**Kick-off: six-axis paint robot**

Our dealers build and refit paint lines. They want a floor-standing six-axis robot arm that sprays panels and housings inside a booth, and that their own fitters can service. We plan 400 a year. It is a premium product: finish and uptime sell it, but cost still needs a reason.

**Work**
- Carry 13 kg, centred up to 100 mm ahead of the tool flange, at a reach of 2.6 m from the base axis.
- Cover 270° about the base, and point the applicator at least 120° back from the forearm's line.
- Turn the three main axes at 90°/s and the three wrist axes at 300°/s. Repeat within 0.2 mm.
- Handle eight colours at 8 bar, metered from 150 to 500 cc a minute, with little paint lost at a change.

**Booth**
- Flammable solvent vapour is present in normal work, and ketone and ester thinners are used for cleaning. EN 60079 and ISO 10218-1 apply, with IP54 at the wrist.
- Nothing may drip on, shed on or brush against wet paint.
- The foot must fit 650 x 800 mm of floor. The robot may weigh 650 kg.

**Interfaces**
- Four M24 studs are bonded into the floor, 456 x 528 mm apart.
- Applicators take six M5 screws on a 70 mm circle. They need one 14 mm paint hose and five 8 mm lines.
- Paint, air and solvent arrive from the floor in a 75 mm conduit.
- Power is 400 V three-phase, from a separate cabinet.

We machine, cut gears, grind, weld, work sheet and assemble in house. Foundries, forges, moulders, heat treaters, platers and painters are within a day's drive, and we buy drives, bearings and fluid parts from catalogues.

The designer's answer:

**What 13 kg at 2.6 m asks of each axis**

The shoulder sets the scale. I estimate 108 kg for the lower arm with its paint equipment, 87 kg for elbow and forearm, and 17 kg for the wrist. Their centres lie about 0.45, 1.35 and 2.4 m out, and the load's at 2.66 m. Gravity then asks 9.81 x (49 + 117 + 41 + 35) = 2,400 N m. At the elbow it asks about 630 N m.

Axis 1 carries no gravity torque. Turret, arm, load and the geared-up rotor have about 600 kg m² around it, so 5,000 N m of peak torque gives 8 rad/s².

At the wrist the load weighs 128 N. With the wrist straight it hangs 0.25 m past the wrist's middle.

**Reach without a balancer**

The lower arm is 1,100 mm long, and forearm and wrist together 1,470 mm. The elbow stops 10° short of straight, which leaves 2,560 mm from shoulder to flange. The shoulder stands 50 mm ahead of the base axis, so the reach is 2.61 m.

A spring balancer or a parallel link would relieve the shoulder, but would add joints and ledges that collect paint. A 19 N m motor through 175:1 at 85 % gives 2,800 N m, which is above gravity's 2,400, so I leave them out. Axis 2 uses the same motor and reducer as axis 1. Axis 3 has 6.4 N m through 147:1, which gives 800 N m.

The lower arm is a closed box, about 244 x 160 mm near the shoulder with 10 mm walls. At 5,000 N m it bears about 10 MPa. Turned toward a corner of the foot, the same moment pulls one stud with about 5,000 / 0.70 = 7 kN. A hit on the shoulder's stop brings up to 56 x 0.16 = 9 kN m, so 17 MPa, where A356 stands about 60 in fatigue, and 13 kN, for which the studs' bond must be proved.

**Hoses through the wrist**

Hoses outside the wrist would sweep over wet paint. An ordinary pitch joint blocks the centre. I therefore use a hollow wrist with two coupled joints, each slanted by 35°. Turned half round, they bend it by 4 x 35 = 140°. A slant of 30° would give 120° with no reserve.

The hoses make a bundle of 14 + 2 x 8 = 30 mm. A PTFE bellows with a 38 mm bore keeps them away from the grease. At full bend I estimate its radius at only 76 mm, so it is a wearing part. It comes out from the flange.

**Wrist motors at the elbow**

Three wrist motors with gearheads weigh 15.6 kg. A metre further out, at the wrist, they would add 153 N m at the shoulder and need explosion protection there. They stay at the elbow, and three 20 mm tubular shafts run through the forearm.

Pinions of 17 teeth drive nested gears of 100, 88 and 76 teeth. Two bevel rings of 70 teeth make the slanted joints turn against each other, and two idlers carry axis 6 through them.

With the wrist straight, bending asks 2 x sin 35° x 128 x 0.25 = 37 N m for the load, against 60 rated. Axis 4 sees the load at most 0.3 m off its line, or 38 N m, also against 60. Axis 6 feels no weight from a load on its own line; one 100 mm off it would ask 13 N m, against 25. The margins carry the wrist's own weight and acceleration.

Eccentric sleeves set the backlash of the spur gears, and shims that of the bevels. Both work against play at the applicator.

**Keeping sparks from vapour**

Flameproof housings round seven motors would be heavy. Instead, foot, turret, lower arm and elbow form one purged room. Air enters at the foot and leaves at the elbow, where a flow switch and two 50 Pa pressure switches watch it. Forearm and wrist hold nothing electric.

The harness runs through the reducers' bores, 62 mm wide at axes 1 and 2 and 47 mm at axis 3. Rubber combs leave it 500 to 560 mm to twist. On axis 1 that is 150° in 0.54 m, or 280° a metre, so I buy cable rated for 360°.

**Paint lines and colour change**

The 75 mm conduit can't pass a 62 mm bore, and paint has no place in the purged room. It runs outside, through a fairlead, a swivelling holder and clamps, to the lower arm.

Twelve valves sit on one 8 mm gallery there. Two give solvent and air, which leaves ten colours. The gallery holds only 7 cc. A 3 cc gear pump at 33 to 200 rpm meters 100 to 600 cc a minute. Its motor stands inside the purged arm. A sensor stops it at 9 bar and a valve relieves it at 10, above the 8 bar supply.

**End stops**

A hit at full speed brings an estimated 910, 1,460 and 190 J on axes 1 to 3. Polyurethane buffers should take it in 28, 42 and 18 mm, which is to be tested, and are changed afterwards. Steel on steel would pass the blow into the castings.

**Making 400 a year**

Links with cored rooms suit sand casting. Dies for pieces this large would not pay at 400 a year, and welded boxes would need many sealed seams. Moving links are A356 aluminium. The foot is ductile iron, since its weight loads no axis. Castings have draft, and most are machined only where something is fitted. Hardened washers spread the main screws' load on aluminium.

Gears are 42CrMo4, hobbed or milled and then induction hardened. The small wrist pinions are case hardened. Covers and brackets are laser cut. Motors, reducers, bearings, seals, valves and the pump are bought.

**Assembly and service**

The turret gets its shoulder reducer first, then joins the turntable with motor 1, and both go on the foot. Motor 2 enters by the side hatch. Lower arm, elbow, wrist motors and forearm follow, then the three drive lines. The wrist is built up from its root, and its outer half is screwed on last, before the bellows. Covers, paint equipment and conduit close the job.

With the harness bracket out, motor 2, and after it motor 1, leave by the hatch with the turret in place. Motors 2 and 3 take their brakes along, so the arm is first laid right back on the stops of both joints, with the forearm stretched out behind it, 2.2 m from the base axis. The drives halt 2° short of the buffers, so the brake buttons must then let the arm down on them, one joint at a time, before a motor is unscrewed. There its own weight holds it. An estimated 2,100 N m presses the shoulder's buffer with 13 kN, of the 56 that it takes in a hit, and 540 N m the elbow's with 3.5 of 16. Nobody may lift the arm or stand under it meanwhile. Where a dead motor can't bring a joint to its stop, a hoist must carry the arm there with the brake freed. The board cover comes 250 mm off with its plugs in, once the conduit's shelf is unscrewed and moved aside.

**Check against the brief**

- Load: static torques fit the ratings. Acceleration and bearing life are to be tested.
- Reach: met, 2.61 m at shoulder height.
- Base sweep: not met yet. The axis turns 300°, but beyond 27° the conduit lies against a leg, draws up to 700 mm from the floor and will chafe. Rollers must keep it off the legs, since a worn line would spill solvent; their layout is to be worked out and may widen the foot. To be tested.
- Backward pointing: met, 140°. The life of bellows and hoses there is to be tested.
- Main speeds: at 90°/s motors 1 and 2 turn at 2,625 rpm, above their rated point of 2,010 rpm (4 kW at 19 N m). Lifting the stretched arm so fast takes 2,400 x 1.57 / 0.85 = 4.4 kW, so the maker's curve must allow that briefly, or axis 2 needs a larger motor. To be tested. Motor 3 needs 2,205 rpm of its rated 2,984.
- Wrist speeds: singly, 300°/s needs at most 2,900 rpm of a rated 2,984. Axes 4 and 5 together can ask 4,970 rpm of motor 5, and 4 and 6 together 3,580 of motor 6, so the controller may have to slow them. If they must reach 300°/s together and the maker allows less, faster motors are needed. To be tested.
- Repeatability of 0.2 mm: to be tested, but axis 4 needs thicker teeth first. They are drawn with 0.2 mm of play, and the sleeves take out 0.15. At a load 0.3 m off its line the rest becomes 0.05 x 300 / 62.5 = 0.24 mm.
- Colours: met, with valves for ten, and parts that bear 20 bar; most of their supply lines are laid on site. Metering range: met by pump speed; its accuracy is to be tested.
- Paint lost at a change: to be tested. The gallery is small, but the pump and the long hose to the applicator must be flushed too. Their volume is to be worked out, and the buyer asked for a limit.
- Foot: about 550 x 720 mm without the conduit's rollers. Whether it stays within 650 x 800 with them is to be checked. Mass: 590 kg estimated, to be weighed.
- Studs (456 x 528 mm), applicator screws (six M5 on 70 mm), hoses (30 mm in a 38 mm bore), conduit and 400 V supply: met.
- Explosion protection, robot safety and IP54: to be tested.
- Thinners: not met, since the stop buffers are of polyurethane, which swells in ketones and esters. Those of axis 1 have caps of polyamide, but those of axes 2 and 3 lie open to the 3 mm gaps at their joints. How to cover them and leave dog and pin free to turn is to be worked out. FKM and silicone would swell too, so the gaskets are of expanded PTFE, the hoses' grommet, cuff and ring linings of polyamide, and the brake buttons have steel plungers on FFKM O-rings. Expanded PTFE is stiffer than sponge. At an estimated 1 MPa it would bow the shoulder's thin cover by 0.9 mm between six screws, though it is squeezed by only 0.3. Each thin cover therefore has 12, and bows by 0.07 at most; whether they press it tight is to be tested.
- Drips: not met, since a leak at the pump's seal drips off the lower arm. It must be caught and led away, however the arm leans. The lowest of the four drains changes with the lean, so how to lead them all away without damming the leak up to the motor is to be worked out.
- Other drips, shedding and brushing: to be tested. The wrist is clear, but the hoses cross from lower arm to elbow in an open loop, which needs a guard if it can reach over a panel.
- Cost: not costed.

One more limit is my own choice. The hoses twist over 1.5 m, so the controller keeps the sum of axes 4 and 6 within one turn either way.

The model that follows still lacks four things: rollers for the conduit, covers for the buffers of axes 2 and 3, a catch for the pump's leak, and thicker teeth for axis 4. All four must be in before release.

design.py (build123d, millimetres) builds the pieces and their assembly, and ends with product, the parts list, where each made piece names the folder of its shop programs. Its other words: bodies: what moves as one, the first standing still; joins: how the copies of a body hold; joints: a tree, each at 0 in the pose drawn; loops: pins that close a linkage; couples: gears, screws, belts and cables; cables: drawn only; order: each copy with the way it comes from, and how far; show: about six seconds of the product at work; stands: false if it is held, hung or bolted down; mounted: what a wall, door or bench holds; along: threaded on before the wire is fixed; yearly: how many are made in a year; spec: the ratings, loads, sizes and flows of such a product; drives: what moves each axis; tools: tool points with their payload. Part 1 of 6:

FILE: design.py
"""Six-axis paint robot with a hollow wrist: 13 kg payload, 2.6 m reach."""

import math
from dataclasses import dataclass, replace
from functools import cache

from build123d import *


# Skeleton
SHOULDER_HEIGHT, SHOULDER_OFFSET = 820, 50
ARM_LENGTH, FOREARM_LENGTH, WRIST_LENGTH = 1100, 1170, 300
OBLIQUE, OBLIQUE_AT = 35, 92  # slant of the two oblique axes, and where they cross the centre line, from either end
WRIST_MIDDLE = WRIST_LENGTH / 2
WEDGE_APEX = (WRIST_MIDDLE - OBLIQUE_AT) / math.cos(math.radians(OBLIQUE))  # where the oblique axes meet

SWIVEL, LEAN_BACK, DROOP, WRIST_ROLL = 23, 18, 21.2, -10

# Frames. Turret: -y forward. Lower arm: z along it. Forearm and wrist: z along them, y up.
FLOOR = Location()
TURRET = Rot(0, 0, SWIVEL)
ARM = TURRET * Pos(0, -SHOULDER_OFFSET, SHOULDER_HEIGHT) * Rot(-LEAN_BACK, 0, 0)
FOREARM = ARM * Pos(0, 0, ARM_LENGTH) * Rot(LEAN_BACK + 90 + DROOP, 0, 0)
WRIST_MOUNT = Pos(0, 0, FOREARM_LENGTH)
WRIST = FOREARM * WRIST_MOUNT * Rot(0, 0, WRIST_ROLL)
HAND = WRIST * Pos(0, 0, WRIST_LENGTH) * Rot(0, 180, 0)  # the wrist, seen from its flange
SLANT = Pos(0, 0, OBLIQUE_AT) * Rot(OBLIQUE, 0, 0)  # an oblique joint, z into the wedge
FLIP = Rot(180, 0, 0)
ALONG_X = Plane.YZ.location

# Foot. Outlines are corners (u, v, radius).
FOOT_SIDE = [(360, 0, 0), (359, 18, 9), (236, 56, 45), (213, 138, 40), (204, 304, 14), (75, 410, 70)]
FOOT_ARCH = [(146, -5, 0), (136, 300, 35)]
FOOT_PLAN = [(178, 380, 0), (143, 225, 120), (261, 215, 200), (276, 380, 0)]
FOOT_CHANNEL, FOOT_CHANNEL_AT, FOOT_CHANNEL_WIDTH = [(214, 24, 12), (188, 134, 40), (180, 294, 20), (86, 368, 40)], 170, 64
FOOT_LEAN, FOOT_EDGE = 11, 7
TOE_FIELD, TOE_FIELD_AT, TOE_FIELD_DEPTH = (-32, 32, -108, -29, 8), 224, 2
HUB_RADIUS, HUB_BOTTOM, HUB_TOP = 208, 312, 398
COLLAR_RADIUS, COLLAR_TOP, COLLAR_BOSS = 192, 472, (198, -138, 437)  # boss: radius of its face, bearing, height

# Turntable and turret
TABLE_BOTTOM, TABLE_TOP = 480, 522
TABLE_RADIUS, TABLE_LOBE, MOTOR_1_BEARING = 224, 150, -65
NECK_ROWS = [(TABLE_TOP, 218, 145), (548, 205, 142), (578, 186, 138), (625, 176, 137), (680, 174, 137)]  # z, radius, lobe
TURRET_WALL, TURRET_SIDE = 14, 262
TURRET_ROWS = [  # x, rear, bottom, chin, front, nose height, brow, top, corner radius
    (-112, 168, 618, -330, -332, 900, -205, 1018, 35),
    (-106, 182, 604, -344, -346, 905, -210, 1032, 48),
    (-90, 190, 596, -352, -356, 908, -214, 1041, 55),
    (-45, 195, 593, -362, -368, 904, -210, 1052, 56),
    (0, 198, 591, -368, -376, 900, -205, 1060, 56),
    (88, 195, 594, -356, -377, 868, -187, 1052, 58),
    (175, 192, 599, -337, -378, 836, -168, 1036, 62),
    (TURRET_SIDE, 188, 606, -310, -378, 805, -150, 1016, 66),
]
SHOULDER_FACE, SHOULDER_BOSS, LIFTING_PAD = -135, 222, 1085

# Lower arm
ARM_FACE, ARM_WALL = -222, 10
SHOULDER_POCKET, HEAD_WALL = 213, 22  # floor of the pocket for the shoulder screws, and the wall that carries reducer 3
ARM_HUB_RADIUS, ARM_HUB_FACE = 179, -376
ARM_RIM_RADIUS, ARM_RIM_FACE, ARM_HEAD_FACE = 205, -282, -466
ARM_ROWS = [(40, -320, 126), (200, -386, 122), (680, -449, 114), (900, -455, 112)]  # z, outer side, half width
ARM_HEAD_ROWS = [  # x, crown circle, cheek circle, chin circle
    (-240, (1100, 176), (122, 1005, 58), (870, 106)),
    (-348, (1098, 170), (112, 1003, 62), (850, 108)),
    (ARM_HEAD_FACE, (972, 122), (34, 930, 112), (815, 124)),
]

# Elbow housing and forearm
ELBOW_WALL, ELBOW_REAR, ELBOW_FRONT, ELBOW_FACE, ELBOW_RADIUS, ELBOW_BOLTS = 9, -200, 220, -175, 190, 177
ELBOW_ROWS = [(ELBOW_REAR, 128, -118, 98), (-100, 134, -158, 124), (0, 136, -177, 141), (110, 136, -184, 152), (ELBOW_FRONT, 134, -186, 159)]
ELBOW_RIBS, RIB_WIDTH = [(20, -40, 140), (70, -45, 145)], 14  # z, and the x and y at which each runs out on the housing's top
FOREARM_WALL, FOREARM_ROOT, FOREARM_EAR, FOREARM_COLLAR = 7, 232, 30, 24
FOREARM_ROWS = [  # z, half width, low, high, corner radius, crown
    (FOREARM_ROOT, 136, -190, 163, 50, 8),
    (340, 129, -168, 129, 50, 8),
    (455, 119, -146, 110, 52, 8),
    (575, 111, -128, 100, 56, 8),
    (695, 105, -115, 96, 60, 7),
    (815, 101, -106, 95, 69, 6),
    (935, 99, -101, 95, 75, 4.5),
    (1055, 98, -99, 96, 82, 3),
    (FOREARM_LENGTH, 98, -98, 98, 89, 2),
]

# Wrist outside
SEAM_RADIUS, SEAM_AT = 97, -3
WRIST_BARREL, WRIST_BAND, BAND_AT = 78, 84, 11
WEDGE_RADIUS, WEDGE_LIFT = 106, 20
NOSE_RADIUS, NOSE_AT = 60, 14
TIE_EARS, EAR_RADIUS, EAR_HEIGHT, EAR_SEAT = [(97, 32), (84, -55)], 8, 14, 12  # ears for the screws that draw the two middle halves together

# Each retainer bears on its bearing's ring and stands clear of the housing, so that its screws clamp the ring. Each bevel gear stands on a shim,
# which is picked from 0.4 to 0.6 thick to set its backlash
CLAMP_GAP, SHIM = 0.2, 0.5

# Wrist, oblique joints: radii, and heights along the oblique axis
JOINT_FACE, JOINT_BACK = -1, -4  # end face of a housing, and of the middle half's spigot
JOINT_BEARING, IDLER_BEARING, JOINT_BEARING_AT = (75, 83, 8), (60, 68, 8), -6  # bore radius, outer radius, width
JOINT_SEAL, JOINT_SEAL_AT = (92.5, 95, 3.5), -0.5  # the lip seal sits in the middle half, and runs on the coupling ring's hard, ground rim
SEAL_LAND, SKIRT_AT = 94.6, -2.5  # the housing's step, and the end of the middle half's skirt over it
JOINT_ROOM, JOINT_ROOM_AT = 79.5, -15
RING_GROOVE, IDLER_ROOM = (76.5, 86.5, 93.2, 18.5, 6.2), (66.7, 32.5)
WEDGE_BORE, WEDGE_BORE_AT = 52, -8
TIE_DOWEL = (76, -5)
WEDGE_BOLTS, BEND_DOWEL, BEND_DOWEL_DEPTHS, BEND_DOWEL_BEARING = 71.5, (3, 10), (3.5, 7), 30  # depths: in the bend ring, and in the middle half
BEVEL_MODULE, BEVEL_FACE, BEVEL_BACKLASH = 2.4, 6.5, 0.04

# Wrist, input end: radii, and heights from the mounting face
ROLL_BEARING, ROLL_BEARING_AT, ROLL_SEAL = (60, 68, 8), -3, (62.5, 66.5, 4)
BEND_BEARING, BEND_BEARINGS_AT = (45, 53, 8), (-1, 22)
TURN_BEARING, TURN_BEARINGS_AT = (32.5, 40, 7), (-35, 38)
FLANGE_BEARING, FLANGE_SEAL = (40, 48, 8), (43, 46, 4)
MOUNT_RADIUS, MOUNT_THICK = 99, 10
LINER_WAY, LINER_SEAT, LINER_LIP, LINER = 28.5, 28, (26, 2), (23, 24.5, 26)  # lip: radius, width; liner: bore of its sleeves, bore of its cuffs, outside
LINER_THREAD, COLLAR_HEAD = (58, 1), (29.6, 3)  # diameter, pitch; radius, height
SPUR_MODULE, SPUR_WIDTH, PINION_WIDTH, PINION_TEETH, SPUR_BACKLASH = 1.25, 12, 11, 17, 0.1
WRIST_GEARS = [(100, -15, 90), (88, -31, 210), (76, -49, 330)]  # axes 4, 5, 6: teeth, rear face, bearing of the pinion
FOREARM_MOUTH, FOREARM_NOSE = [(65.5, -19), (57.5, -36), (50, -56)], (34, 108)  # nose: radius of the hoses' way, length
REAR_SEAL = (31, 37, 6)  # shuts the greased room of the spur gears, on the tail of the turn sleeve
REAR_SEAL_AT = FOREARM_MOUTH[-1][1] - REAR_SEAL[2]
SLEEVE_D, SLEEVE_LENGTH, SLEEVE_GAP, ECCENTRIC = 32, 50, 2, 0.2
# At the peak torque of axis 4 the needle bearing NK 15/20 behind the teeth bears 2.6 kN of its static 18 kN, and the ball bearing 6001 0.9 of its 2.4
NEEDLE_BEARING, PINION_BEARING = (7.5, 11.5, 20), (6, 14, 8)
PINION_TAIL, SHAFT_D, SHAFT_BORE, SHAFT_START, SHAFT_PIN = 24, 20, 11, 310, 12
GEARHEAD_RATIO, GEARHEAD_LENGTH, GEARHEAD_SHAFT, COUPLING_AT, COUPLING_LENGTH, COUPLING_RADIUS = 8, 86, 22, 236, 62, 19
SPLINE_MODULE, SPLINE_TEETH, SPLINE_LENGTH, SPLINE_PLAY, SPLINE_NECK = 1, 18, 32, 0.02, (7.6, 12)  # neck for the hob's run-out: radius, length
FLAT_KEY, KEY_LENGTHS = (5, 3, 1.9), (20, 12)  # DIN 6885-3: width, height, depth in the shaft; lengths under gears 5 and 6
INNER_END, OUTER_END = ROLL_BEARING_AT + CLAMP_GAP, NOSE_AT + CLAMP_GAP

# Foot and turret, inside
WELL_RADIUS, WELL_FLOOR, POCKET_TOP, FOOT_BORE, WINDOW_DEPTH, STOCK_ON_PAD = 178, 396, 360, 45, 100, 3
ANCHOR_X, ANCHOR_Y, ANCHOR_SEAT, ANCHOR_STUD = 228, 264, 38, 80
RING_SPIGOT, RING_SEAT, RING_FRONT = 180, SHOULDER_FACE + 12, -124
LEAD_IN, DRAFT = 0.4, 2
# Of two dowels between unlike pieces, the second has a diamond head, relieved toward the first, which takes up the error of their distance
DIAMOND_PRESS, DIAMOND_PLAY, DIAMOND_LAND, DIAMOND_FLANK = 0.03, 0.03, 1, 30
COVER_RIM, GASKET, GASKET_FITTED, TURRET_COVER = 22, 2, 1.7, 8
# The covers of arm and elbow bear metal to metal, over the same sheet of expanded PTFE in a rebate; at 1 MPa it bows them by 0.07 between two screws
THIN_COVER, REBATE = 5, GASKET_FITTED

# End stops. With rotors, gears and gravity, a hit at full speed brings 910 J on axis 1, 1460 J on axis 2 and 190 J on axis 3. The buffers are changed after it.
#   Axis 1: 250 cc of polyurethane, 95 Shore A, take it in 28 mm, at 20 MPa and 66 kN. The post bears 180 MPa, the edge of its socket 160.
#   Axis 2: 200 cc, 75 Shore D, take it in 42 mm, at 47 MPa and 56 kN. The dog bears 90 MPa.
#   Axis 3: 44 cc, 75 Shore D, take it in 18 mm, at 38 MPa and 16 kN. The pin presses them with 46 MPa, and the edge of its socket with 115
STOP_MARGIN = 2  # degrees between the end of a range and its buffer
STOP_RADIUS, STOP_BEARING, STOP_POST, POST_DEPTH, POST_FLATS = 240, -4, (70, 114), 50, 36  # axis 1: a post in the turntable
BUFFER_D, BUFFER_LENGTH, BUFFER_STUD, BUFFER_AT = 65, 75, (12, 16), 442
SHOULDER_STOP, SHOULDER_BUFFER, STOP_REBATE = 160, (30, 40, 52), (134, 176, 40)  # axis 2; buffer: width, height, degrees; rebate: radii, depth
DOG_RADIUS, DOG_ANGLE = 173, 20
ELBOW_STOP, ELBOW_BUFFER, STOP_GROOVE, STOP_PIN, PIN_PROUD = 155, (28.2, 15, 30), (28, 15), (25, 50), 17  # axis 3

# Grease runs through each reducer, between a port beside the motor and a way through the output flange: bore, and way in from the flange's rim
GREASE_WAY, GREASE_INSET = 5, 13

# Hose guides and paint equipment
CONDUIT_D, BRACKET, BRACKET_BEND, CLAMP_HALF, CLAMP_SPAN = 75, 8, 10, 46.5, 47
HANGER_FACE, HANGER_KNEE, HANGER_FOOT, HANGER_SLANT = -336, 425, 218, 8
SHELF_TOP, ARM_BRACKET_Y, ARM_BRACKET_Z = 590, 190, 388
PAINT_SLOPE, PAINT_PLATE, VALVES, VALVE_PITCH, VALVE_START = 7.5, 4, 6, 25, 104

# Ranges: axis 1 from the foot's front, axis 2 from upright (forward is +), axis 3 from square (down is +)
RANGES = [(-150, 150), (-65, 120), (-80, 70), (-360, 360), (-180, 180), (-360, 360)]

# Metric screws: pitch, clearance hole, counterbore, cap head, key
METRIC = {3: (0.5, 3.4, 6.5, 5.5, 2.5), 4: (0.7, 4.5, 8, 7, 3), 5: (0.8, 5.5, 10, 8.5, 4), 6: (1, 6.6, 11, 10, 5), 8: (1.25, 9, 15, 13, 6),
          10: (1.5, 11, 18, 16, 8), 12: (1.75, 13.5, 20, 18, 10), 16: (2, 17.5, 26, 24, 14), 24: (3, 26, 50, 36, 19)}


@dataclass(frozen=True)
class Motor:
    """A servo motor: z runs back from its flange."""

    frame: float
    flange: float
    pilot: float
    bolt_circle: float
    screw: int
    shaft: float
    key: tuple  # DIN 6885: width, height over the shaft
    shoulder: float
    tip: float
    lengths: tuple  # stator, brake, resolver


@dataclass(frozen=True)
class Drive:
    """A hollow cycloidal reducer with its spur stage: radii, and z from the case flange toward the motor."""

    flange: float
    case: float
    output: float
    tube: float
    flange_thick: float
    length: float
    case_bolts: float
    output_bolts: float
    ratio: float
    module: float
    teeth: int
    pinion: int
    gear: tuple
    seat: float
    grease_at: float
    motor: Motor

    @property
    def centres(self):
        return self.module * (self.teeth + self.pinion) / 2

    @property
    def motor_place(self):
        return Pos(self.centres, 0, self.seat)

    @property
    def grease_radius(self):
        return self.output - GREASE_INSET


# Drives
MAIN_MOTOR = Motor(176, 14, 114.3, 200, 12, 28, (8, 3), 20, 44, (106, 46, 38))
ELBOW_MOTOR = Motor(100, 8, 95, 115, 8, 19, (6, 2.5), 17, 33, (110, 36, 36))
WRIST_MOTOR = Motor(80, 8, 70, 90, 5, 14, (5, 2), 10, 50, (82, 34, 32))
MAIN = Drive(173.5, 142, 130, 35, 30, 91, 161.5, 98, 35, 2.5, 110, 22, (18, 38), 60, 128, MAIN_MOTOR)
ELBOW = Drive(125, 100, 92, 27.5, 20, 66, 114, 58, 36.75, 2, 80, 20, (13, 25), 44, -14, ELBOW_MOTOR)
DRIVE_2_AT, DRIVE_3_AT = -95, ELBOW_FACE - ELBOW.seat
DRIVE_1 = TURRET * Pos(0, 0, TABLE_BOTTOM) * Rot(0, 0, MOTOR_1_BEARING)
DRIVE_2 = TURRET * Plane((DRIVE_2_AT, -SHOULDER_OFFSET, SHOULDER_HEIGHT), (0, -1, 0), (1, 0, 0)).location
DRIVE_3 = FOREARM * Plane((DRIVE_3_AT, 0, 0), (0, 0, -1), (1, 0, 0)).location

# Faces that carry covers and equipment: z points away from the robot
OUTWARD = Plane((0, 0, 0), (0, -1, 0), (-1, 0, 0)).location
FOOT_UNDERSIDE = Pos(0, 0, HUB_BOTTOM) * FLIP
TURRET_HATCH = TURRET * Pos(TURRET_SIDE, 0, 0) * ALONG_X
SHOULDER_HATCH = ARM * Pos(ARM_HUB_FACE, 0, 0) * OUTWARD
HEAD_HATCH = ARM * Pos(ARM_HEAD_FACE, 0, 0) * OUTWARD
ELBOW_HATCH = FOREARM * Pos(0, -10, ELBOW_REAR) * FLIP
PAINT_SEAT = ARM * Pos(ARM_ROWS[1][1] + 2, 0, ARM_ROWS[1][0]) * Rot(0, -PAINT_SLOPE, 0) * OUTWARD
PAINT = PAINT_SEAT * Pos(0, 0, PAINT_PLATE)
ON_GASKET = Pos(0, 0, GASKET_FITTED)


# ---------------------------------------------------------------- Sketches


def polar(radius, angle):
    return radius * math.cos(math.radians(angle)), radius * math.sin(math.radians(angle))


def neighbours(items):
    return zip(items[-1:] + items[:-1], items, items[1:] + items[:1])


def chained(arcs):
    """The face inside a ring of arcs (start, middle, end) or corners (point,), joined by straight lines."""
    edges = []
    for _, arc, following in neighbours(arcs):
        if len(arc) == 3:
            edges.append(Edge.make_three_point_arc(*arc))
        if (Vector(arc[-1]) - Vector(following[0])).length > 1e-6:
            edges.append(Edge.make_line(arc[-1], following[0]))
    face = Face(Wire(edges))
    return face if face.normal_at().Z > 0 else -face


def rounded(corners, inset=0):
    """A polygon of corners (u, v, radius), anticlockwise, drawn in by inset."""
    arcs = []
    for before, (u, v, radius), after in neighbours(corners):
        corner = Vector(u, v)
        back, on = (Vector(*before[:2]) - corner).normalized(), (Vector(*after[:2]) - corner).normalized()
        half, middle, convex = math.acos(back.dot(on)) / 2, (back + on).normalized(), math.copysign(1, on.cross(back).Z)
        corner += middle * (convex * inset / math.sin(half))
        if radius:
            radius = max(radius - convex * inset, 4)
            leg = radius / math.tan(half)
            arcs.append((corner + back * leg, corner + middle * (radius / math.sin(half) - radius), corner + on * leg))
        else:
            arcs.append((corner,))
    return chained(arcs)


def oblong(u0, u1, v0, v1, radius):
    return rounded([(u0, v0, radius), (u1, v0, radius), (u1, v1, radius), (u0, v1, radius)])


def centred(half_u, half_v, radius):
    return oblong(-half_u, half_u, -half_v, half_v, radius)


def belt(circles, inset=0):
    """The outline of a belt round circles (u, v, radius), anticlockwise, drawn in by inset."""

    def normal(a, b):
        return math.degrees(math.atan2(b[1] - a[1], b[0] - a[0]) - math.acos((a[2] - b[2]) / math.dist(a[:2], b[:2])))

    arcs = []
    for before, circle, after in neighbours(circles):
        start = normal(before, circle)
        wrap = (normal(circle, after) - start) % 360
        arcs.append(tuple(Vector(*circle[:2]) + polar(circle[2] - inset, start + wrap * k / 2) for k in range(3)))
    return chained(arcs)


def cushion(half, low, high, radius, crown, inset=0):
    """Four crowned sides and four round corners, drawn in by inset. Top and bottom leave the parting at u = 0 with draft."""
    centre, middle = Vector(half - radius - crown, (high - low) / 2 - radius - crown), (high + low) / 2
    ridge = Vector(0, high - middle - inset)
    chord = ridge - polar(radius - inset, 90 - DRAFT) - centre
    side, top = 2 * math.degrees(math.atan(crown / centre.Y)), 2 * math.degrees(math.atan(-chord.Y / chord.X)) - DRAFT
    corner = [centre + polar(radius - inset, angle) for angle in (side, (side + 90 - top) / 2, 90 - top)]
    quarter = [*corner, Edge.make_tangent_arc(ridge, polar(1, -DRAFT), corner[-1]) @ 0.5]
    upper = [Vector(half - inset, 0), *quarter, ridge, *(Vector(-p.X, p.Y) for p in quarter[::-1])]
    points = [p * way + (0, middle) for way in (1, -1) for p in upper]
    return chained([tuple(points[(k + i) % 20] for i in range(3)) for k in range(1, 20, 2)])


def disc(radius):
    return Face(Wire.make_circle(radius))


def oval(a, b):
    """An ellipse in twelve arcs."""
    return chained([tuple((polar(a, angle)[0], polar(b, angle)[1]) for angle in (start, start + 15, start + 30)) for start in range(0, 360, 30)])


def chamfered(profile):
    """The plain corners (r, z) of a profile whose corners may name a chamfer: (r, z, chamfer)."""
    points = []
    for before, corner, after in neighbours(profile):
        if len(corner) == 2:
            points.append(tuple(corner))
            continue
        for other in (before, after):
            share = corner[2] / math.dist(corner[:2], other[:2])
            points.append(tuple(corner[k] + (other[k] - corner[k]) * share for k in (0, 1)))
    return points


def half_section(profile):
    """The half section of a round piece, ready to revolve about z."""
    return Face(Wire.make_polygon([(r, 0, z) for r, z in chamfered(profile)]))


def turned(profile, at=FLOOR, mode=Mode.ADD):
    """Revolves a profile about the z of a frame."""
    return revolve(at * half_section(profile), at.z_axis, mode=mode)


def cut_seat(radius, floor, mouth, at=FLOOR):
    """Cuts a round seat with a lead-in at its mouth."""
    turned([(0, floor), (radius, floor), (radius, mouth - math.copysign(LEAD_IN, mouth - floor)), (radius + LEAD_IN, mouth), (0, mouth)], at, Mode.SUBTRACT)


def both_ways(half):
    """An outline from its half on the side of +u."""
    return half + [(-u, v, radius) for u, v, radius in half[::-1]]


def band(inner, outer, low, high, chamfer=0):
    """The profile of a plain ring."""
    return [(r, z, chamfer) if chamfer and r else (r, z) for r, z in ((inner, low), (outer, low), (outer, high), (inner, high))]


def cut_groove(radius, start, width):
    """Cuts a groove round the outside, down to a radius."""
    turned(band(radius, radius + 5, start, start + width), mode=Mode.SUBTRACT)


def sector(inner, outer, start, end, round_ends=False):
    """Part of a ring, between two angles."""
    out, back = (tuple(polar(radius, angle) for angle in (start, (start + end) / 2, end)) for radius in (outer, inner))
    if not round_ends:
        return chained([out, back[::-1]])
    tips = [Vector(polar((inner + outer) / 2, angle)) + polar((outer - inner) / 2, angle + turn) for angle, turn in ((start, -90), (end, 90))]
    return chained([out, (out[2], tips[1], back[2]), back[::-1], (back[0], tips[0], out[0])])


def sausage(radius, width, start, end):
    """A curved strip with round ends, whose centres lie at two angles."""
    return sector(radius - width / 2, radius + width / 2, start, end, True)


def arc_of(length, radius):
    return math.degrees(math.asin(length / radius))


def bent_strip(path, thickness, radius):
    """The edge view of a bent strip along a middle line of points."""
    sides = [], []
    for k, point in enumerate(path):
        back, on = (Vector(path[min(max(i, 0), len(path) - 2) + 1]) - Vector(path[min(max(i, 0), len(path) - 2)]) for i in (k - 1, k))
        ahead = (back.normalized() + on.normalized()).normalized()
        left = Vector(-ahead.Y, ahead.X) * (thickness / 2 / ahead.dot(on.normalized()))
        for side, hand in zip(sides, (-1, 1)):
            corner, bend = Vector(point) + left * hand, back.cross(on).Z * hand
            side.append((corner.X, corner.Y, 0 if abs(bend) < 1e-9 else radius + thickness * (bend < 0)))
    return rounded(sides[0] + sides[1][::-1])


# ---------------------------------------------------------------- Holes and screws


def seen_from(frame, place):
    return frame.inverse() * place


def circle_of(radius, count, z=0, start=0, flip=False):
    """Places on a bolt circle, facing +z, or -z if flipped."""
    return [Pos(*polar(radius, start + 360 * k / count), z) * (FLIP if flip else FLOOR) for k in range(count)]


def grid_of(us, vs, z=0, flip=False):
    return [Pos(u, v, z) * (FLIP if flip else FLOOR) for u in us for v in vs]


def round_rim(face, count, z):
    """Places at even steps round an outline, from the middle of its top."""
    wire = face.outer_wire()
    start = wire.param_at_point(wire.closest_points((face.center().X, 5000, 0))[0])
    return [Pos(round(p.X), round(p.Y), z) for p in (wire @ ((start + k / count) % 1) for k in range(count))]


def facing(point, direction):
    return Plane(point, z_dir=direction).location


def radial(radius, angle, z):
    return Rot(0, 0, angle) * Pos(radius, 0, z) * ALONG_X


@dataclass
class Holes:
    """Like holes. Each place lies on the face, with z out of the metal."""

    places: list
    d: float
    depth: float
    flat: bool = False
    pointed: bool = False
    reamed: bool = False
    sink: float = 0
    tap: int = 0
    tap_depth: float = 0
    pitch: float = 0

    @property
    def drilled(self):
        return round(self.d - (0.2 if self.d <= 13 else 0.5), 1) if self.reamed else round(self.d, 2)


def tapped(places, size, depth, through=False, pitch=None):
    pitch = pitch or METRIC[size][0]
    return Holes(places, round(size - pitch, 1), depth if through else round(depth + 2 * pitch, 1), tap=size, tap_depth=depth, pitch=pitch)


def grease_port(place, depth):
    """A drilled way for grease, with the thread of its plug or fitting."""
    return replace(tapped([place], 10, 11, pitch=1), depth=depth, pointed=True)


def drill(hole_sets):
    """Cuts holes, with their threads and countersinks, into the piece that is being built."""
    cutters = []
    for holes in hole_sets:
        r = holes.d / 2
        mouth = [(r, 0)]
        if holes.sink:
            mouth = [(r, r - holes.sink / 2), (holes.sink / 2, 0)]
        if holes.tap:
            mouth = [(r, -holes.tap_depth), (holes.tap / 2, -holes.tap_depth), (holes.tap / 2, 0)]
        ledge = [(holes.drilled / 2, -holes.depth)] * (holes.pointed and holes.reamed)
        floor = [(0, -holes.depth - 0.3 * holes.drilled * holes.pointed), *ledge, (r, -holes.depth)]
        profile = floor[:1] + mouth[1:] if holes.tap_depth == holes.depth else floor + mouth
        cutter = Solid.revolve(half_section(profile + [(0, 0)]), 360, Axis.Z)
        cutters += [place * cutter for place in holes.places]
    if cutters:
        add(cutters, clean=False, mode=Mode.SUBTRACT)


@dataclass(eq=False)
class Screws:
    """A set of like screws. Each place is the seat of a head; grip is the way from there to the tapped face. A washer is (bore, outside, thickness)."""

    body: str
    frame: Location
    places: list
    d: int
    length: float
    grip: float
    standard: str = "ISO4762"
    washer: tuple = ()

    @property
    def name(self):
        kind = {"ISO4762": "Cap", "ISO7380": "Button", "ISO10642": "Countersunk", "ISO4026": "Set"}[self.standard]
        return f"{kind} screw M{self.d}x{self.length}"

    def at(self, frame=FLOOR, down=0):
        return [seen_from(frame, self.frame * place * Pos(0, 0, -down)) for place in self.places]

    def through(self, frame, start=0, end=None):
        sink = round(2.24 * self.d + 0.05, 1) if self.standard == "ISO10642" else 0
        return Holes(self.at(frame, start), METRIC[self.d][1], (end or self.grip) - start, sink=sink)

    def recess(self, frame, depth):
        d, deeper = (self.washer[1] + 1, self.washer[2]) if self.washer else (METRIC[self.d][2], 0)
        return Holes(self.at(frame, -depth), d, depth + deeper, flat=True)

    def threads(self, frame, through=0):
        depth = through or math.ceil(self.length - self.grip + 1.5 * METRIC[self.d][0])
        return tapped(self.at(frame, self.grip), self.d, depth, bool(through))


# ---------------------------------------------------------------- Gear teeth

PRESSURE = math.radians(20)


def half_tooth(radius, module, teeth, backlash):
    """Half the angle that an involute tooth takes at a radius."""
    pitch = module * teeth / 2
    roll = math.acos(min(pitch * math.cos(PRESSURE) / radius, 1))
    return (math.pi * module / 2 - backlash) / (2 * pitch) + math.tan(PRESSURE) - PRESSURE - math.tan(roll) + roll


def spur_outline(module, teeth, backlash, heights=(-1.25, 1.1)):
    """An involute spur gear or spline, with a tooth on +x. Root and tip lie so many modules above the pitch circle."""
    pitch = module * teeth / 2
    root, tip = (pitch + height * module for height in heights)
    foot = max(root, pitch * math.cos(PRESSURE))
    arcs = []
    for k in range(teeth):
        for hand in (-1, 1):
            points = [polar(r, 360 * k / teeth + hand * math.degrees(half_tooth(r, module, teeth, backlash))) for r in (root, foot, (foot + tip) / 2, tip)]
            flank = [tuple(points[:1])] * (foot > root) + [tuple(points[1:])]
            arcs += flank if hand < 0 else [arc[::-1] for arc in flank[::-1]]
    return chained(arcs)


@dataclass(frozen=True)
class Bevel:
    """Straight stub teeth of a bevel gear about z. The teeth face +z (way 1) or -z (way -1)."""

    teeth: int
    mate: int
    bend: float  # angle by which the two axes part from a straight line
    apex: float
    way: int
    first_gap: float

    @property
    def cone(self):
        shafts = math.radians(180 - self.bend)
        return math.atan2(math.sin(shafts), self.mate / self.teeth + math.cos(shafts))

    @property
    def heel(self):
        return BEVEL_MODULE * self.teeth / 2 / math.sin(self.cone)

    def point(self, inward, height):
        """(r, z) so far in from the heel, and so many modules above the pitch cone."""
        share, up = 1 - inward / self.heel, height * BEVEL_MODULE
        r, z = self.heel * math.sin(self.cone) + up * math.cos(self.cone), up * math.sin(self.cone) - self.heel * math.cos(self.cone)
        return round(r * share, 3), round(self.apex + self.way * z * share, 3)

    def flank(self, inward):
        """The flank on +y of a gap on +x, from root to tip: an involute, which is straight on the dished rings."""
        virtual = self.teeth / max(math.cos(self.cone), 0.01)
        points = []
        for height in (-1, 0, 0.9):
            radius = BEVEL_MODULE * (virtual / 2 + height)
            half_gap = radius * (math.pi / virtual - half_tooth(radius, BEVEL_MODULE, virtual, BEVEL_BACKLASH / 2))
            r, z = self.point(inward, height)
            points.append(Vector(*polar(r, math.degrees(half_gap * (1 - inward / self.heel) / r)), z))
        return Edge.make_three_point_arc(*points) if self.cone < math.pi / 2 else Edge.make_line(points[0], points[-1])


def cut_teeth(gear):
    ends = []
    for inward in (-5, BEVEL_FACE + 1.5):
        left = gear.flank(inward)
        right = left.mirror(Plane.XZ)
        ends.append(Wire([left, Edge.make_line(left @ 1, right @ 1), right, Edge.make_line(right @ 0, left @ 0)]))
    with PolarLocations(0, gear.teeth, gear.first_gap):
        add(Solid.make_loft(ends, ruled=True), clean=False, mode=Mode.SUBTRACT)


# The rings of 48 and 56 teeth are dished by 10 to 11 degrees
TURN_BEVEL = Bevel(34, 48, OBLIQUE, OBLIQUE_AT, 1, -90)
BEND_BEVEL = Bevel(40, 56, OBLIQUE, OBLIQUE_AT, 1, -90)
IDLER_DISH = Bevel(48, 34, OBLIQUE, 0, -1, -90 + 180 / 48)
BEND_DISH = Bevel(56, 40, OBLIQUE, 0, -1, -90 + 180 / 56)
IDLER_BEVEL = Bevel(54, 54, 2 * OBLIQUE, WEDGE_APEX, 1, 90 + 90 / 54)
COUPLING_BEVEL = Bevel(70, 70, 2 * OBLIQUE, WEDGE_APEX, 1, 90 + 90 / 70)


# ---------------------------------------------------------------- Outer shapes of the links

# Hubs, necks and legs meet their bodies without a blend


@cache
def foot_frame():
    """One of the foot's two side frames: a beam, two legs and two toes."""
    plan = [(x, -y, r) for x, y, r in (FOOT_PLAN[1], FOOT_PLAN[0], FOOT_PLAN[3], FOOT_PLAN[2])] + [FOOT_PLAN[k] for k in (2, 3, 0, 1)]
    middle = (FOOT_PLAN[0][0] + FOOT_PLAN[2][0]) / 2
    narrowed = [(x + math.copysign(FOOT_LEAN, middle - x), y, r) for x, y, r in plan]
    with BuildPart() as frame:
        extrude(ALONG_X * rounded(both_ways(FOOT_SIDE)), 300)
        loft([Pos(0, 0, -5) * rounded(plan), Pos(0, 0, 415) * rounded(narrowed)], ruled=True, mode=Mode.INTERSECT)
        fillet([e for e in frame.edges() if e.center().Z > 1 and abs((e % 0.5).X) < 0.9], FOOT_EDGE)
        extrude(ALONG_X * rounded(both_ways(FOOT_ARCH)), 300, mode=Mode.SUBTRACT)
    return frame.part


@cache
def foot_skin():
    with BuildPart() as skin:
        turned([(0, HUB_BOTTOM), (HUB_RADIUS + 2, HUB_BOTTOM), (HUB_RADIUS + 1.7, HUB_BOTTOM + 11), (HUB_RADIUS - 1, HUB_BOTTOM + 14),
                (HUB_RADIUS - 3, HUB_TOP, 4), (COLLAR_RADIUS + 1, HUB_TOP + 2), (COLLAR_RADIUS - 0.5, COLLAR_TOP, 2), (0, COLLAR_TOP)])
        add(foot_frame())
        add(foot_frame(), rotation=(0, 0, 180))
    return skin.part


def turret_section(row, inset=0):
    _, rear, bottom, chin, front, nose, brow, top, radius = row
    return rounded([(rear, bottom, radius), (rear, top, radius + 90), (brow, top, radius + 110), (front, nose, radius + 50), (chin, bottom, radius)], inset)


def neck_section(z, radius, lobe, inset=0):
    return Pos(0, 0, z) * belt([(0, 0, radius), (*polar(MAIN.centres, MOTOR_1_BEARING), lobe)], inset)


@cache
def turret_skin():
    axis = Pos(0, -SHOULDER_OFFSET, SHOULDER_HEIGHT) * ALONG_X
    with BuildPart() as skin:
        for rows in (TURRET_ROWS[:3], TURRET_ROWS[2:5], TURRET_ROWS[4:]):
            loft([Pos(row[0], 0, 0) * ALONG_X * turret_section(row) for row in rows])
        loft([neck_section(*row) for row in NECK_ROWS])
        turned([(0, SHOULDER_FACE), (SHOULDER_BOSS - 2, SHOULDER_FACE, 3), (SHOULDER_BOSS, SHOULDER_FACE + 60), (0, SHOULDER_FACE + 60)], axis)
        turned([(0, SHOULDER_FACE), (SHOULDER_BOSS + 4, SHOULDER_FACE), (SHOULDER_BOSS + 14, SHOULDER_FACE - 70), (0, SHOULDER_FACE - 70)], axis, Mode.SUBTRACT)
        # Lifting pad on top, calibration block under the shoulder, and the pad under the chin
        loft([Pos(x, 0, 0) * ALONG_X * oblong(-90 + lean, -10 - lean, 1030, LIFTING_PAD + 2.9 - lean, 8) for x, lean in ((-60, 1.3), (0, 0), (50, 1.3))], ruled=True)
        extrude(Pos(0, 0, TABLE_TOP + 4) * oblong(-206, -130, -75, -22, 8), 71, taper=2)
        extrude(Pos(0, 0, TABLE_TOP + 34) * oblong(-18, 32, -288, -255, 5), 16, taper=2)
    return skin.part


def arm_section(z, outer, half, inset=0):
    inner = ARM_FACE - 1
    return Pos(0, 0, z) * rounded([(inner, 0, 300), (inner - 3, half, 20), (outer + 3, half, 16), (outer, 0, 300), (outer + 3, -half, 16), (inner - 3, -half, 20)], inset)


def head_section(row, inset=0):
    _, crown, (y, z, radius), chin = row
    return belt([(0, *crown), (-y, z, radius), (0, *chin), (y, z, radius)], inset)


@cache
def lower_arm_skin():
    with BuildPart() as skin:
        loft([arm_section(*row) for row in ARM_ROWS], ruled=True)
        turned([(0, ARM_HUB_FACE), (ARM_HUB_RADIUS - 4, ARM_HUB_FACE, 3), (ARM_HUB_RADIUS + 2, ARM_FACE, 2), (0, ARM_FACE)], ALONG_X)
        loft([Pos(row[0], 0, 0) * ALONG_X * head_section(row) for row in ARM_HEAD_ROWS], ruled=True)
        turned([(0, ARM_RIM_FACE - 30), (ARM_RIM_RADIUS - 40, ARM_RIM_FACE - 20), (ARM_RIM_RADIUS - 2, ARM_RIM_FACE, 5), (ARM_RIM_RADIUS, ARM_FACE, 2), (0, ARM_FACE)],
               Pos(0, 0, ARM_LENGTH) * ALONG_X)
    return skin.part


def elbow_section(z, half, low, high, inset=0):
    side = [(half - 5, low, 52), (half, 0, 400), (half - 5, high, 52)]
    return Pos(0, 0, z) * rounded(both_ways(side), inset)


def elbow_rib(z, x, y):
    """A rib from the rim of the flange down to the housing's top."""
    rim, toe = Vector(ELBOW_FACE + 28, math.sqrt((ELBOW_RADIUS - 2) ** 2 - (z + RIB_WIDTH / 2) ** 2)), Vector(x, y)
    with BuildPart() as rib:
        extrude(Plane.XZ.offset(-70) * oblong(rim.X - 2, x + 6, z - RIB_WIDTH / 2 - 2, z + RIB_WIDTH / 2 + 2, 0), 70 - rim.Y, taper=DRAFT)
        split(bisect_by=Plane(toe, z_dir=Vector(0, 0, 1).cross(toe - rim)), keep=Keep.BOTTOM)
    return rib.part


def hose_pad(place):
    extrude(place * disc(HOSE_PAD[0]), -HOSE_PAD[1] - 2, taper=-PAD_DRAFT)


@cache
def elbow_skin():
    with BuildPart() as skin:
        loft([elbow_section(*row) for row in ELBOW_ROWS])
        turned([(0, ELBOW_FACE), (ELBOW_RADIUS, ELBOW_FACE, 2), (ELBOW_RADIUS, ELBOW_FACE + 30), (ELBOW_RADIUS - 25, ELBOW_FACE + 60),
                (ELBOW_RADIUS - 85, ELBOW_FACE + 105), (0, ELBOW_FACE + 105)], ALONG_X)
        # Calibration lug on the flange
        extrude(Plane.XZ.offset(-130) * oblong(ELBOW_FACE + 3, ELBOW_FACE + 29, 103, 127, 5), -34, taper=DRAFT)
        add([elbow_rib(*rib) for rib in ELBOW_RIBS])
        extrude(LIFTING_BOSS * disc(15), -10, taper=-15)
        hose_pad(ELBOW_HOSE_RING)
    return skin.part


@cache
def forearm_skin():
    with BuildPart() as skin:
        loft([Pos(0, 0, z) * cushion(*row) for z, *row in FOREARM_ROWS])
        extrude(WRIST_MOUNT * cushion(*FOREARM_ROWS[-1][1:], -2), -FOREARM_COLLAR)
    return skin.part


@cache
def inner_housing_skin(stock=0):
    with BuildPart() as skin:
        turned([(0, INNER_END - stock), (ROLL_BEARING[0] + stock, INNER_END - stock), (ROLL_BEARING[0] + stock, BAND_AT - stock), (WRIST_BAND, BAND_AT - stock),
                (WRIST_BAND, 20), (WRIST_BARREL, 24), (WRIST_BARREL, 160), (0, 160)])
        split(bisect_by=Plane(SLANT).offset(SEAM_AT - 1), keep=Keep.BOTTOM)
        turned([(0, -36), (68, -36), (SEAM_RADIUS, -12), (SEAM_RADIUS, JOINT_FACE + stock), (0, JOINT_FACE + stock)], SLANT)
    return skin.part


@cache
def middle_half_skin(stock=0):
    with BuildPart() as skin:
        extrude(SLANT * Pos(0, 0, JOINT_BACK - stock) * disc(SEAM_RADIUS), 160)
        extrude(Pos(0, WEDGE_LIFT, 0) * Rot(0, 0, 90) * disc(WEDGE_RADIUS), WRIST_MIDDLE + 10, mode=Mode.INTERSECT)
        for hand in (1, -1):
            for x, y in TIE_EARS:
                ear = belt([(0, 0, EAR_RADIUS), (-hand * 44, 0, EAR_RADIUS + 5)])
                extrude(Pos(hand * x, y, WRIST_MIDDLE - EAR_HEIGHT) * Rot(0, -hand * DRAFT, 0) * ear, EAR_HEIGHT + 6)
        split(bisect_by=Plane.XY.offset(WRIST_MIDDLE + stock), keep=Keep.BOTTOM)
    return skin.part


@cache
def outer_housing_skin(stock=0):
    rim = SLANT * Pos(0, 0, -10) * oval(SEAM_RADIUS, SEAM_RADIUS)
    belly = Pos(0, 4, 46) * Rot(20, 0, 0) * oval(85, 78)
    nose = Pos(0, 0, OUTER_END) * oval(NOSE_RADIUS, NOSE_RADIUS)
    with BuildPart() as skin:
        loft([nose, belly, rim])
        extrude(rim, 10 + JOINT_FACE + stock)
        if stock:
            extrude(nose, -stock)
    return skin.part


# ---------------------------------------------------------------- Places of the wrist drives, guides and boards


def pinion_centre(teeth):
    return SPUR_MODULE * (teeth + PINION_TEETH) / 2


SHAFT_LINES = [WRIST * Rot(0, 0, angle) * Pos(pinion_centre(teeth), 0, z) for teeth, z, angle in WRIST_GEARS]
PINIONS = [line * Rot(0, 0, 180 + (180 + angle * teeth) / PINION_TEETH) for line, (teeth, _, angle) in zip(SHAFT_LINES, WRIST_GEARS)]
SLEEVES = [line * Pos(0, -ECCENTRIC, -SLEEVE_GAP - SLEEVE_LENGTH) for line in SHAFT_LINES]
SHAFTS = [pinion * Pos(0, 0, SHAFT_START - FOREARM_LENGTH - z) for pinion, (_, z, _) in zip(PINIONS, WRIST_GEARS)]
SHAFT_LENGTHS = [FOREARM_LENGTH + z - SLEEVE_GAP - SLEEVE_LENGTH - 1 - SHAFT_START for _, z, _ in WRIST_GEARS]
COUPLINGS = [shaft * Pos(0, 0, COUPLING_AT - SHAFT_START) for shaft in SHAFTS]
GEARHEADS = [FOREARM * Pos(*polar(pinion_centre(teeth), angle + WRIST_ROLL), ELBOW_FRONT) * Rot(0, 0, turn) * FLIP
             for (teeth, _, angle), turn in zip(WRIST_GEARS, (-90, 0, 0))]
MOTORS = [DRIVE_1 * MAIN.motor_place, DRIVE_2 * MAIN.motor_place * Rot(0, 0, 180), DRIVE_3 * ELBOW.motor_place,
          *(place * Pos(0, 0, GEARHEAD_LENGTH) for place in GEARHEADS)]
JOINT_1, JOINT_2 = WRIST * SLANT, HAND * SLANT
POST_SEAT = Rot(0, 0, STOP_BEARING) * Pos(STOP_RADIUS, 0)

HANGER_Y = HANGER_FACE - BRACKET / 2
HANGER_ANKLE = HANGER_Y - (HANGER_KNEE - HANGER_FOOT) * math.tan(math.radians(HANGER_SLANT))
HANGER_PATH = [(HANGER_Y, 600), (HANGER_Y, HANGER_KNEE), (HANGER_ANKLE, HANGER_FOOT), (HANGER_ANKLE - 66, HANGER_FOOT)]
STRUT_END = (246, 536)
# Seats of the conduit's swivels and clamps: z away from the bracket, y along the conduit
FOOT_PLATE = FOOT_UNDERSIDE * ON_GASKET
SWIVELS, SWIVEL_DROP = [FOOT_PLATE * Pos(15, -138, TURRET_COVER), TURRET * Pos(0, HANGER_ANKLE - 46, HANGER_FOOT - BRACKET / 2) * Rot(0, 0, 26) * FLIP], 54
CLAMPS = [TURRET * Pos(338, -368, SHELF_TOP - BRACKET) * FLIP,
          *(ARM * Plane((x, ARM_BRACKET_Y + BRACKET / 2, ARM_BRACKET_Z), (0, 0, 1), (0, 1, 0)).location for x in (118, -160))]
HOSE_GUIDE = FOREARM * Pos(152, 32, 390)
GUIDE_LENGTH, GUIDE_RADIUS, GUIDE_BORE, GUIDE_POSTS, GUIDE_SEAT = 320, 25, 22, (40, 270), 127
# Paint hose and five lines round it, the bore that they slide and twist in, and the hole for its grommet
PAINT_HOSE, GUN_LINE, HOSE_WAY, INLET_D = 14, 8, 33, 40
# A lined ring grips the gun's hoses on either side of axis 3. Each stands on a pad: at the back of the arm's head, and on the elbow housing in line with the axis
HOSE_STEM, HOSE_GRIP, HOSE_STUD, HOSE_PAD, PAD_DRAFT = 50, 20, (8, 12), (9, 4), 35  # pad: radius, height
HOSE_RING_BEARING, HOSE_RING_AT, HOSE_RING_TURN = -24, ARM_FACE - 16, -35
HEAD_HOSE_RING = Pos(0, 0, ARM_LENGTH) * ALONG_X * radial(ARM_RIM_RADIUS + HOSE_PAD[1], HOSE_RING_BEARING, HOSE_RING_AT) * Rot(0, 0, HOSE_RING_TURN)
ELBOW_HOSE_RING = Pos(ELBOW_ROWS[2][1] + HOSE_PAD[1], 0, 0) * ALONG_X
HOSE_RINGS = [ARM * HEAD_HOSE_RING, FOREARM * ELBOW_HOSE_RING]
HOSE_INLET = facing((102, 32, 868), (0.5, 0, -0.866))
LIFTING_BOSS = facing((56, 160, 173), (0, 1, 0))
INSPECTION = facing((-117, -23, 478), (-1, 0.12, 0.07))
CABLE_HANGER = Pos(-62, 60, HUB_BOTTOM - GASKET_FITTED - TURRET_COVER)
HANGER_DROP, RAIL_DROP, RAIL_LENGTH = 206, 174, 205
# No plug hangs where the conduit sweeps: the round sockets stand behind the cable hanger, and the power socket on a pad at the back of the hub
FOOT_PORTS, PORT_PITCH = [(-86, -108, 16), (-64, -134, 12), (-70, 105, 12)], 1.5  # signal, purge monitor, purge air: x, y, thread after EN 60423
SOCKET_BEARING, SOCKET_FACE, SOCKET_HEIGHT, SOCKET_PAD, PAD_LEDGE = 75, 214, 346, (27, 75), 23  # pad: top, half width and lower end of its face, from the socket's middle
# Bulkhead housing of size 24 B, EN 175301-801: half sizes of flange, cut-out and screw pattern, and the depth of the modules' backs
SOCKET_FLANGE, SOCKET_CUTOUT, SOCKET_HOLES, SOCKET_BACK = (21.5, 70), (18, 54), (16, 65), 12
POWER_SOCKET_AT, TERMINAL_BLOCK_AT = radial(SOCKET_FACE, SOCKET_BEARING, SOCKET_HEIGHT) * Rot(0, 0, 90), FOOT_PLATE * Pos(10, 130) * FLIP
# Earth points of foot, turret, lower arm and elbow: z out of the metal, x along the lug
HUB_WALL = ARM_FACE - 27
EARTH_POINTS = [Pos(-34, 58, POCKET_TOP) * FLIP * Rot(0, 0, 180), DRIVE_1 * Pos(-146, 0, MAIN.seat), ARM * Pos(HUB_WALL, -70, 115) * OUTWARD * Rot(0, 0, 90),
                DRIVE_3 * Pos(0, -138, ELBOW.seat) * Rot(0, 0, 90)]
LINKS, LUG_MOUTH, EARTH_WIRE = ("foot", "turret", "lower arm", "forearm"), (19, 0, 3.3), 4
# The harness passes each reducer in lanes round the earth wire: radius, and the cables in turn. Motor 7 is the pump's
CABLE_D = {"power 1": 12, "power 2": 12, "power 3": 9, **{f"power {k}": 7 for k in range(4, 8)}, **{f"resolver {k}": 6 for k in range(1, 8)}, "brakes": 9, "bus": 8, "purge": 6}
FOOT_LANES = 21, ["power 5", "power 6", "power 3", "power 4", "bus", "purge", "brakes", "power 2", "power 7", "power 1"]
ELBOW_LANES = 16.5, ["power 5", "power 6", "purge", "power 3", "power 4", *(f"resolver {k}" for k in range(3, 7))]
SHOULDER_LANES = 20, [*ELBOW_LANES[1], "resolver 7", "power 7"]
# A rubber comb grips the harness on either side of each of axes 1 to 3, clocked so that it is straight at the middle of the range. The free lengths
# of 540, 560 and 500 take 280, 165 and 150 degrees a metre; the cables are of a robot torsion grade for 360
COMB, COMB_GRIP, COMB_SEAT, HOLDER_SHEET, HOLDER_BEND, CLAMP_STEM, COMB_SPACER = 12, 0.3, 31, 5, 8, 70, 12
BRACKET_FOOT, BRACKET_TOP, BRACKET_LEG = DRIVE_2_AT + MAIN.seat, 950, 125
HARNESS_CLAMPS = [Pos(HUB_WALL, 0, 134) * OUTWARD, Pos(-262, 60, 790) * OUTWARD]
COMB_PLATE = DRIVE_3 * Pos(0, 0, ELBOW.seat + COMB_SPACER)
COMBS = [("foot", Pos(0, 0, TABLE_BOTTOM - MAIN.length + 8), FOOT_LANES), ("turret", TURRET * Pos(26, 0, BRACKET_TOP), FOOT_LANES),
         ("turret", TURRET * Pos(BRACKET_LEG, -SHOULDER_OFFSET, SHOULDER_HEIGHT) * Rot(sum(RANGES[1]) / 2, -90, 0), SHOULDER_LANES),
         *(("lower arm", ARM * Pos(clamp.position) * Pos(-CLAMP_STEM, 0), lanes) for clamp, lanes in zip(HARNESS_CLAMPS, (SHOULDER_LANES, ELBOW_LANES))),
         ("forearm", COMB_PLATE * Pos(0, 0, HOLDER_SHEET / 2) * Rot(0, 0, -90 - sum(RANGES[2]) / 2), ELBOW_LANES)]
COVER_INSIDE = TURRET_HATCH * ON_GASKET
STANDOFF = 18
BRAKE_BOARD, MEASUREMENT_BOARD = (120, 60), (150, 90)
BRAKE_BOARD_AT = COVER_INSIDE * Pos(30, 915, TURRET_COVER - STANDOFF - 1.6)
MEASUREMENT_BOARD_AT = COVER_INSIDE * Pos(30, 790, TURRET_COVER - STANDOFF) * FLIP
BUTTONS, ENABLE_BUTTON, GUARD_SIZE = [(18 * k - 45, 12) for k in range(6)], (-36, -18), (140, 65, 12)
BATTERY_AT, GUARD_AT = COVER_INSIDE * Pos(70, 685, 0) * FLIP, BRAKE_BOARD_AT * Pos(0, 0, STANDOFF + 1.6)
PUMP_AT, GALLERY, MANIFOLD = (12, 335), 8, (20, 84, 252, 36)  # manifold: half width, start, end, height
PUMP, PUMP_SHAFT = PAINT * Pos(*PUMP_AT), Pos(10, 0)
LANTERN, LANTERN_FLANGE, LANTERN_BARREL = PUMP * PUMP_SHAFT, (44, 9), (31, 16)  # radius and length, before and behind the plate's face
PUMP_MOTOR_AT = LANTERN * Pos(0, 0, -LANTERN_BARREL[1]) * FLIP
VALVE_SEATS = [facing((side * MANIFOLD[0], VALVE_START + VALVE_PITCH * k, 20), (side, 0, 0)) for side in (1, -1) for k in range(VALVES)]

def board_holes(size, z=0, flip=False):
    return grid_of((5 - size[0] / 2, size[0] / 2 - 5), (5 - size[1] / 2, size[1] / 2 - 5), z, flip)


def head_outline(inset):
    return head_section(ARM_HEAD_ROWS[-1], inset)


def elbow_hatch_outline(inset):
    return oblong(inset - 117, 117 - inset, inset - 101, 101 - inset, 48 - inset)


def motor_screws(body, place, motor, length):
    return Screws(body, place, circle_of(motor.bolt_circle / 2, 4, motor.flange, 45), motor.screw, length, motor.flange)


def cover_screws(body, hatch, outline, count, d, length, grip, standard="ISO7380"):
    return Screws(body, hatch, round_rim(outline, count, grip), d, length, grip, standard)


# ---------------------------------------------------------------- Screws

# Cap screws are of class 12.9. Screws, plugs, fittings and cross pins go in with locking sealant, and the machined joints of
# castings and motors with flange sealant, so that nothing shakes loose and no hole leaks grease or purge air.
# In the main joints, hardened washers spread the preloads of 28, 45 and 65 kN (M8, M10, M12), so that the cast aluminium bears 210 MPa at most.
EARTH_SCREWS = [Screws(link, point, [Pos(0, 0, 1)], 6, 10, 1) for link, point in zip(LINKS, EARTH_POINTS)]
FOOT_SCREWS = Screws("foot", FLOOR, circle_of(MAIN.output_bolts, 12, POCKET_TOP + 2, flip=True), 12, 45, 27)
FOOT_PLATE_SCREWS = cover_screws("foot", FOOT_UNDERSIDE, oblong(-132, 132, -178, 178, 110), 12, 6, 20, GASKET_FITTED + TURRET_COVER, "ISO4762")
SOCKET_SCREWS = Screws("foot", POWER_SOCKET_AT, grid_of(*((-half, half) for half in SOCKET_HOLES), 6), 4, 14, 6)
TERMINAL_SCREWS = Screws("foot", TERMINAL_BLOCK_AT, grid_of((-41, 41), (0,), 3), 4, 8, 3)
CABLE_HANGER_SCREWS = Screws("foot", CABLE_HANGER, grid_of((-36,), (-14, 14), -BRACKET, True), 8, 16, BRACKET)
RAIL_SCREW = Screws("foot", CABLE_HANGER, [Pos(BRACKET, 0, -RAIL_DROP) * ALONG_X], 10, 25, BRACKET)
FOOT_STRIP_SCREWS = Screws("foot", FLOOR, [radial(COLLAR_RADIUS + 2.3, angle, 428) for angle in (-126, -71)], 4, 10, 1.8, "ISO7380")
COLLAR_SCREW = Screws("foot", FLOOR, [radial(*COLLAR_BOSS)], 6, 10, 0, "ISO7380")
CASE_1_SCREWS = Screws("turret", DRIVE_1, circle_of(MAIN.case_bolts, 12, -MAIN.flange_thick, flip=True)[1:], 12, 55, MAIN.flange_thick)
MOTOR_1_SCREWS = motor_screws("turret", MOTORS[0], MAIN_MOTOR, 30)
POST_SCREWS = Screws("turret", DRIVE_1 * POST_SEAT, grid_of((0,), (-20, 20), MAIN.seat), 6, 20, MAIN.seat - POST_DEPTH, "ISO10642")
TURRET_SCREWS = Screws("turret", DRIVE_1, circle_of(194, 10, 12, 18, True)[1:-1] + [Pos(MAIN.centres, 0, 0) * p for p in circle_of(133, 8, 12, -45, True)[:3]], 10, 50, 30,
                       washer=(10.5, 20, 2))
CASE_2_SCREWS = Screws("turret", DRIVE_2, circle_of(MAIN.case_bolts, 12, MAIN.seat - 13)[1:], 12, 100, 77, washer=(13, 24, 3))
RING_SCREWS = Screws("turret", DRIVE_2, circle_of(191, 12, -82, 2, True), 12, 65, 42)
MOTOR_2_SCREWS = motor_screws("turret", MOTORS[1], MAIN_MOTOR, 30)
TURRET_COVER_SCREWS = cover_screws("turret", TURRET_HATCH, turret_section(TURRET_ROWS[-1], COVER_RIM / 2), 14, 6, 20, GASKET_FITTED + TURRET_COVER)
BRAKE_BOARD_SCREWS = Screws("turret", BRAKE_BOARD_AT, board_holes(BRAKE_BOARD, flip=True), 3, 8, 1.6)
MEASUREMENT_SCREWS = Screws("turret", MEASUREMENT_BOARD_AT, board_holes(MEASUREMENT_BOARD, 1.6), 3, 8, 1.6)
BATTERY_SCREWS = Screws("turret", BATTERY_AT, grid_of((-38, 38), (0,), 3), 4, 8, 3)
GUARD_SCREWS = Screws("turret", GUARD_AT, grid_of((-63, 63), (0,), GUARD_SIZE[2]), 6, 20, GUARD_SIZE[2], "ISO7380")
HARNESS_SCREWS = Screws("turret", TURRET * ALONG_X, grid_of((-75, 25), (BRACKET_TOP - 34,), BRACKET_FOOT + HOLDER_SHEET), 6, 12, HOLDER_SHEET)
HANGER_SCREWS = Screws("turret", TURRET, [facing((x, HANGER_FACE - BRACKET, z), (0, -1, 0)) for x in (-30, 30) for z in (490, 512)], 8, 25, BRACKET)
SHELF_SCREWS = Screws("turret", COVER_INSIDE, grid_of((-262, -228), (662,), TURRET_COVER + BRACKET), 8, 16, BRACKET)
STRUT_SCREW = Screws("turret", TURRET, [facing((STRUT_END[0], HANGER_FACE - BRACKET, STRUT_END[1]), (0, -1, 0))], 8, 16, BRACKET)
CLAMP_SCREWS = [Screws(body, place, grid_of((-CLAMP_SPAN, CLAMP_SPAN), (0,), 82), 6, 90, 82) for body, place in zip(("turret", "lower arm", "lower arm"), CLAMPS)]
SHOULDER_WASHER, HEAD_WASHER = 2.5, 3
SHOULDER_SCREWS = Screws("lower arm", ARM * OUTWARD, circle_of(MAIN.output_bolts, 12, SHOULDER_POCKET - 2 + SHOULDER_WASHER), 12, 45, 25 + SHOULDER_WASHER)
HEAD_ANGLES = [middle + step for middle in (-90, 30, 150) for step in (-28, 0, 28)]  # three groups, between the reducer's three cranks
HEAD_SCREWS = Screws("lower arm", ARM * Pos(0, 0, ARM_LENGTH) * OUTWARD, [Pos(*polar(ELBOW.output_bolts, angle), 307 + HEAD_WASHER) for angle in HEAD_ANGLES], 12, 40,
                     HEAD_WALL + HEAD_WASHER)
SHOULDER_COVER_SCREWS = cover_screws("lower arm", SHOULDER_HATCH, disc(161), 12, 5, 12, THIN_COVER)
HEAD_COVER_SCREWS = cover_screws("lower arm", HEAD_HATCH, head_outline(15), 12, 5, 12, THIN_COVER)
ELBOW_STRIP_SCREWS = Screws("lower arm", ARM * Pos(0, 0, ARM_LENGTH) * OUTWARD, [radial(ARM_RIM_RADIUS + 1.5, angle, 231) for angle in (-39, -3)], 4, 10, 1.8, "ISO7380")
ARM_BRACKET_SCREWS = Screws("lower arm", ARM * ALONG_X, grid_of((-30, 30), (ARM_BRACKET_Z - 25, ARM_BRACKET_Z + 25), ARM_FACE - 3 + BRACKET), 8, 16, BRACKET)
PAINT_PLATE_SCREWS = Screws("lower arm", PAINT, grid_of((-52, 52), (22, 66, 258, 414)), 6, 12, PAINT_PLATE)
MANIFOLD_SCREWS = Screws("lower arm", PAINT, grid_of((-13, 13), (116.5, 216.5), -PAINT_PLATE, True), 4, 12, PAINT_PLATE, "ISO10642")
PUMP_SCREWS = Screws("lower arm", LANTERN, circle_of(38, 4, -PAINT_PLATE, 45, True), 4, 20, PAINT_PLATE + LANTERN_FLANGE[1], "ISO10642")
PUMP_MOTOR_SCREWS = Screws("lower arm", LANTERN, circle_of(26, 4, 1, 45), 4, 25, LANTERN_BARREL[1] + 1)
COMB_PLATE_SCREWS = Screws("forearm", COMB_PLATE, grid_of((-45,), (-45, 45), HOLDER_SHEET), 6, 25, HOLDER_SHEET + COMB_SPACER)
CASE_3_SCREWS = Screws("forearm", DRIVE_3, circle_of(ELBOW.case_bolts, 8, -ELBOW.flange_thick, 22.5, True), 10, 40, ELBOW.flange_thick)
MOTOR_3_SCREWS = motor_screws("forearm", MOTORS[2], ELBOW_MOTOR, 20)
ELBOW_SCREWS = Screws("forearm", DRIVE_3, circle_of(ELBOW_BOLTS, 12, 9, 15, True), 8, 50, 35, washer=(8.4, 16, 1.6))
ELBOW_DOWELS = [Pos(*polar(ELBOW_BOLTS, angle), ELBOW.seat) for angle in (90, -120)]
ELBOW_COVER_SCREWS = cover_screws("forearm", ELBOW_HATCH, elbow_hatch_outline(10), 12, 5, 12, THIN_COVER)
GEARHEAD_SCREWS = [Screws("forearm", place, circle_of(35, 4, ELBOW_FRONT - FOREARM_ROOT, 45, True), 6, 20, FOREARM_ROOT - ELBOW_FRONT) for place in GEARHEADS]
OVER_KEY = radial(COUPLING_RADIUS - 0.5, 0, 12)
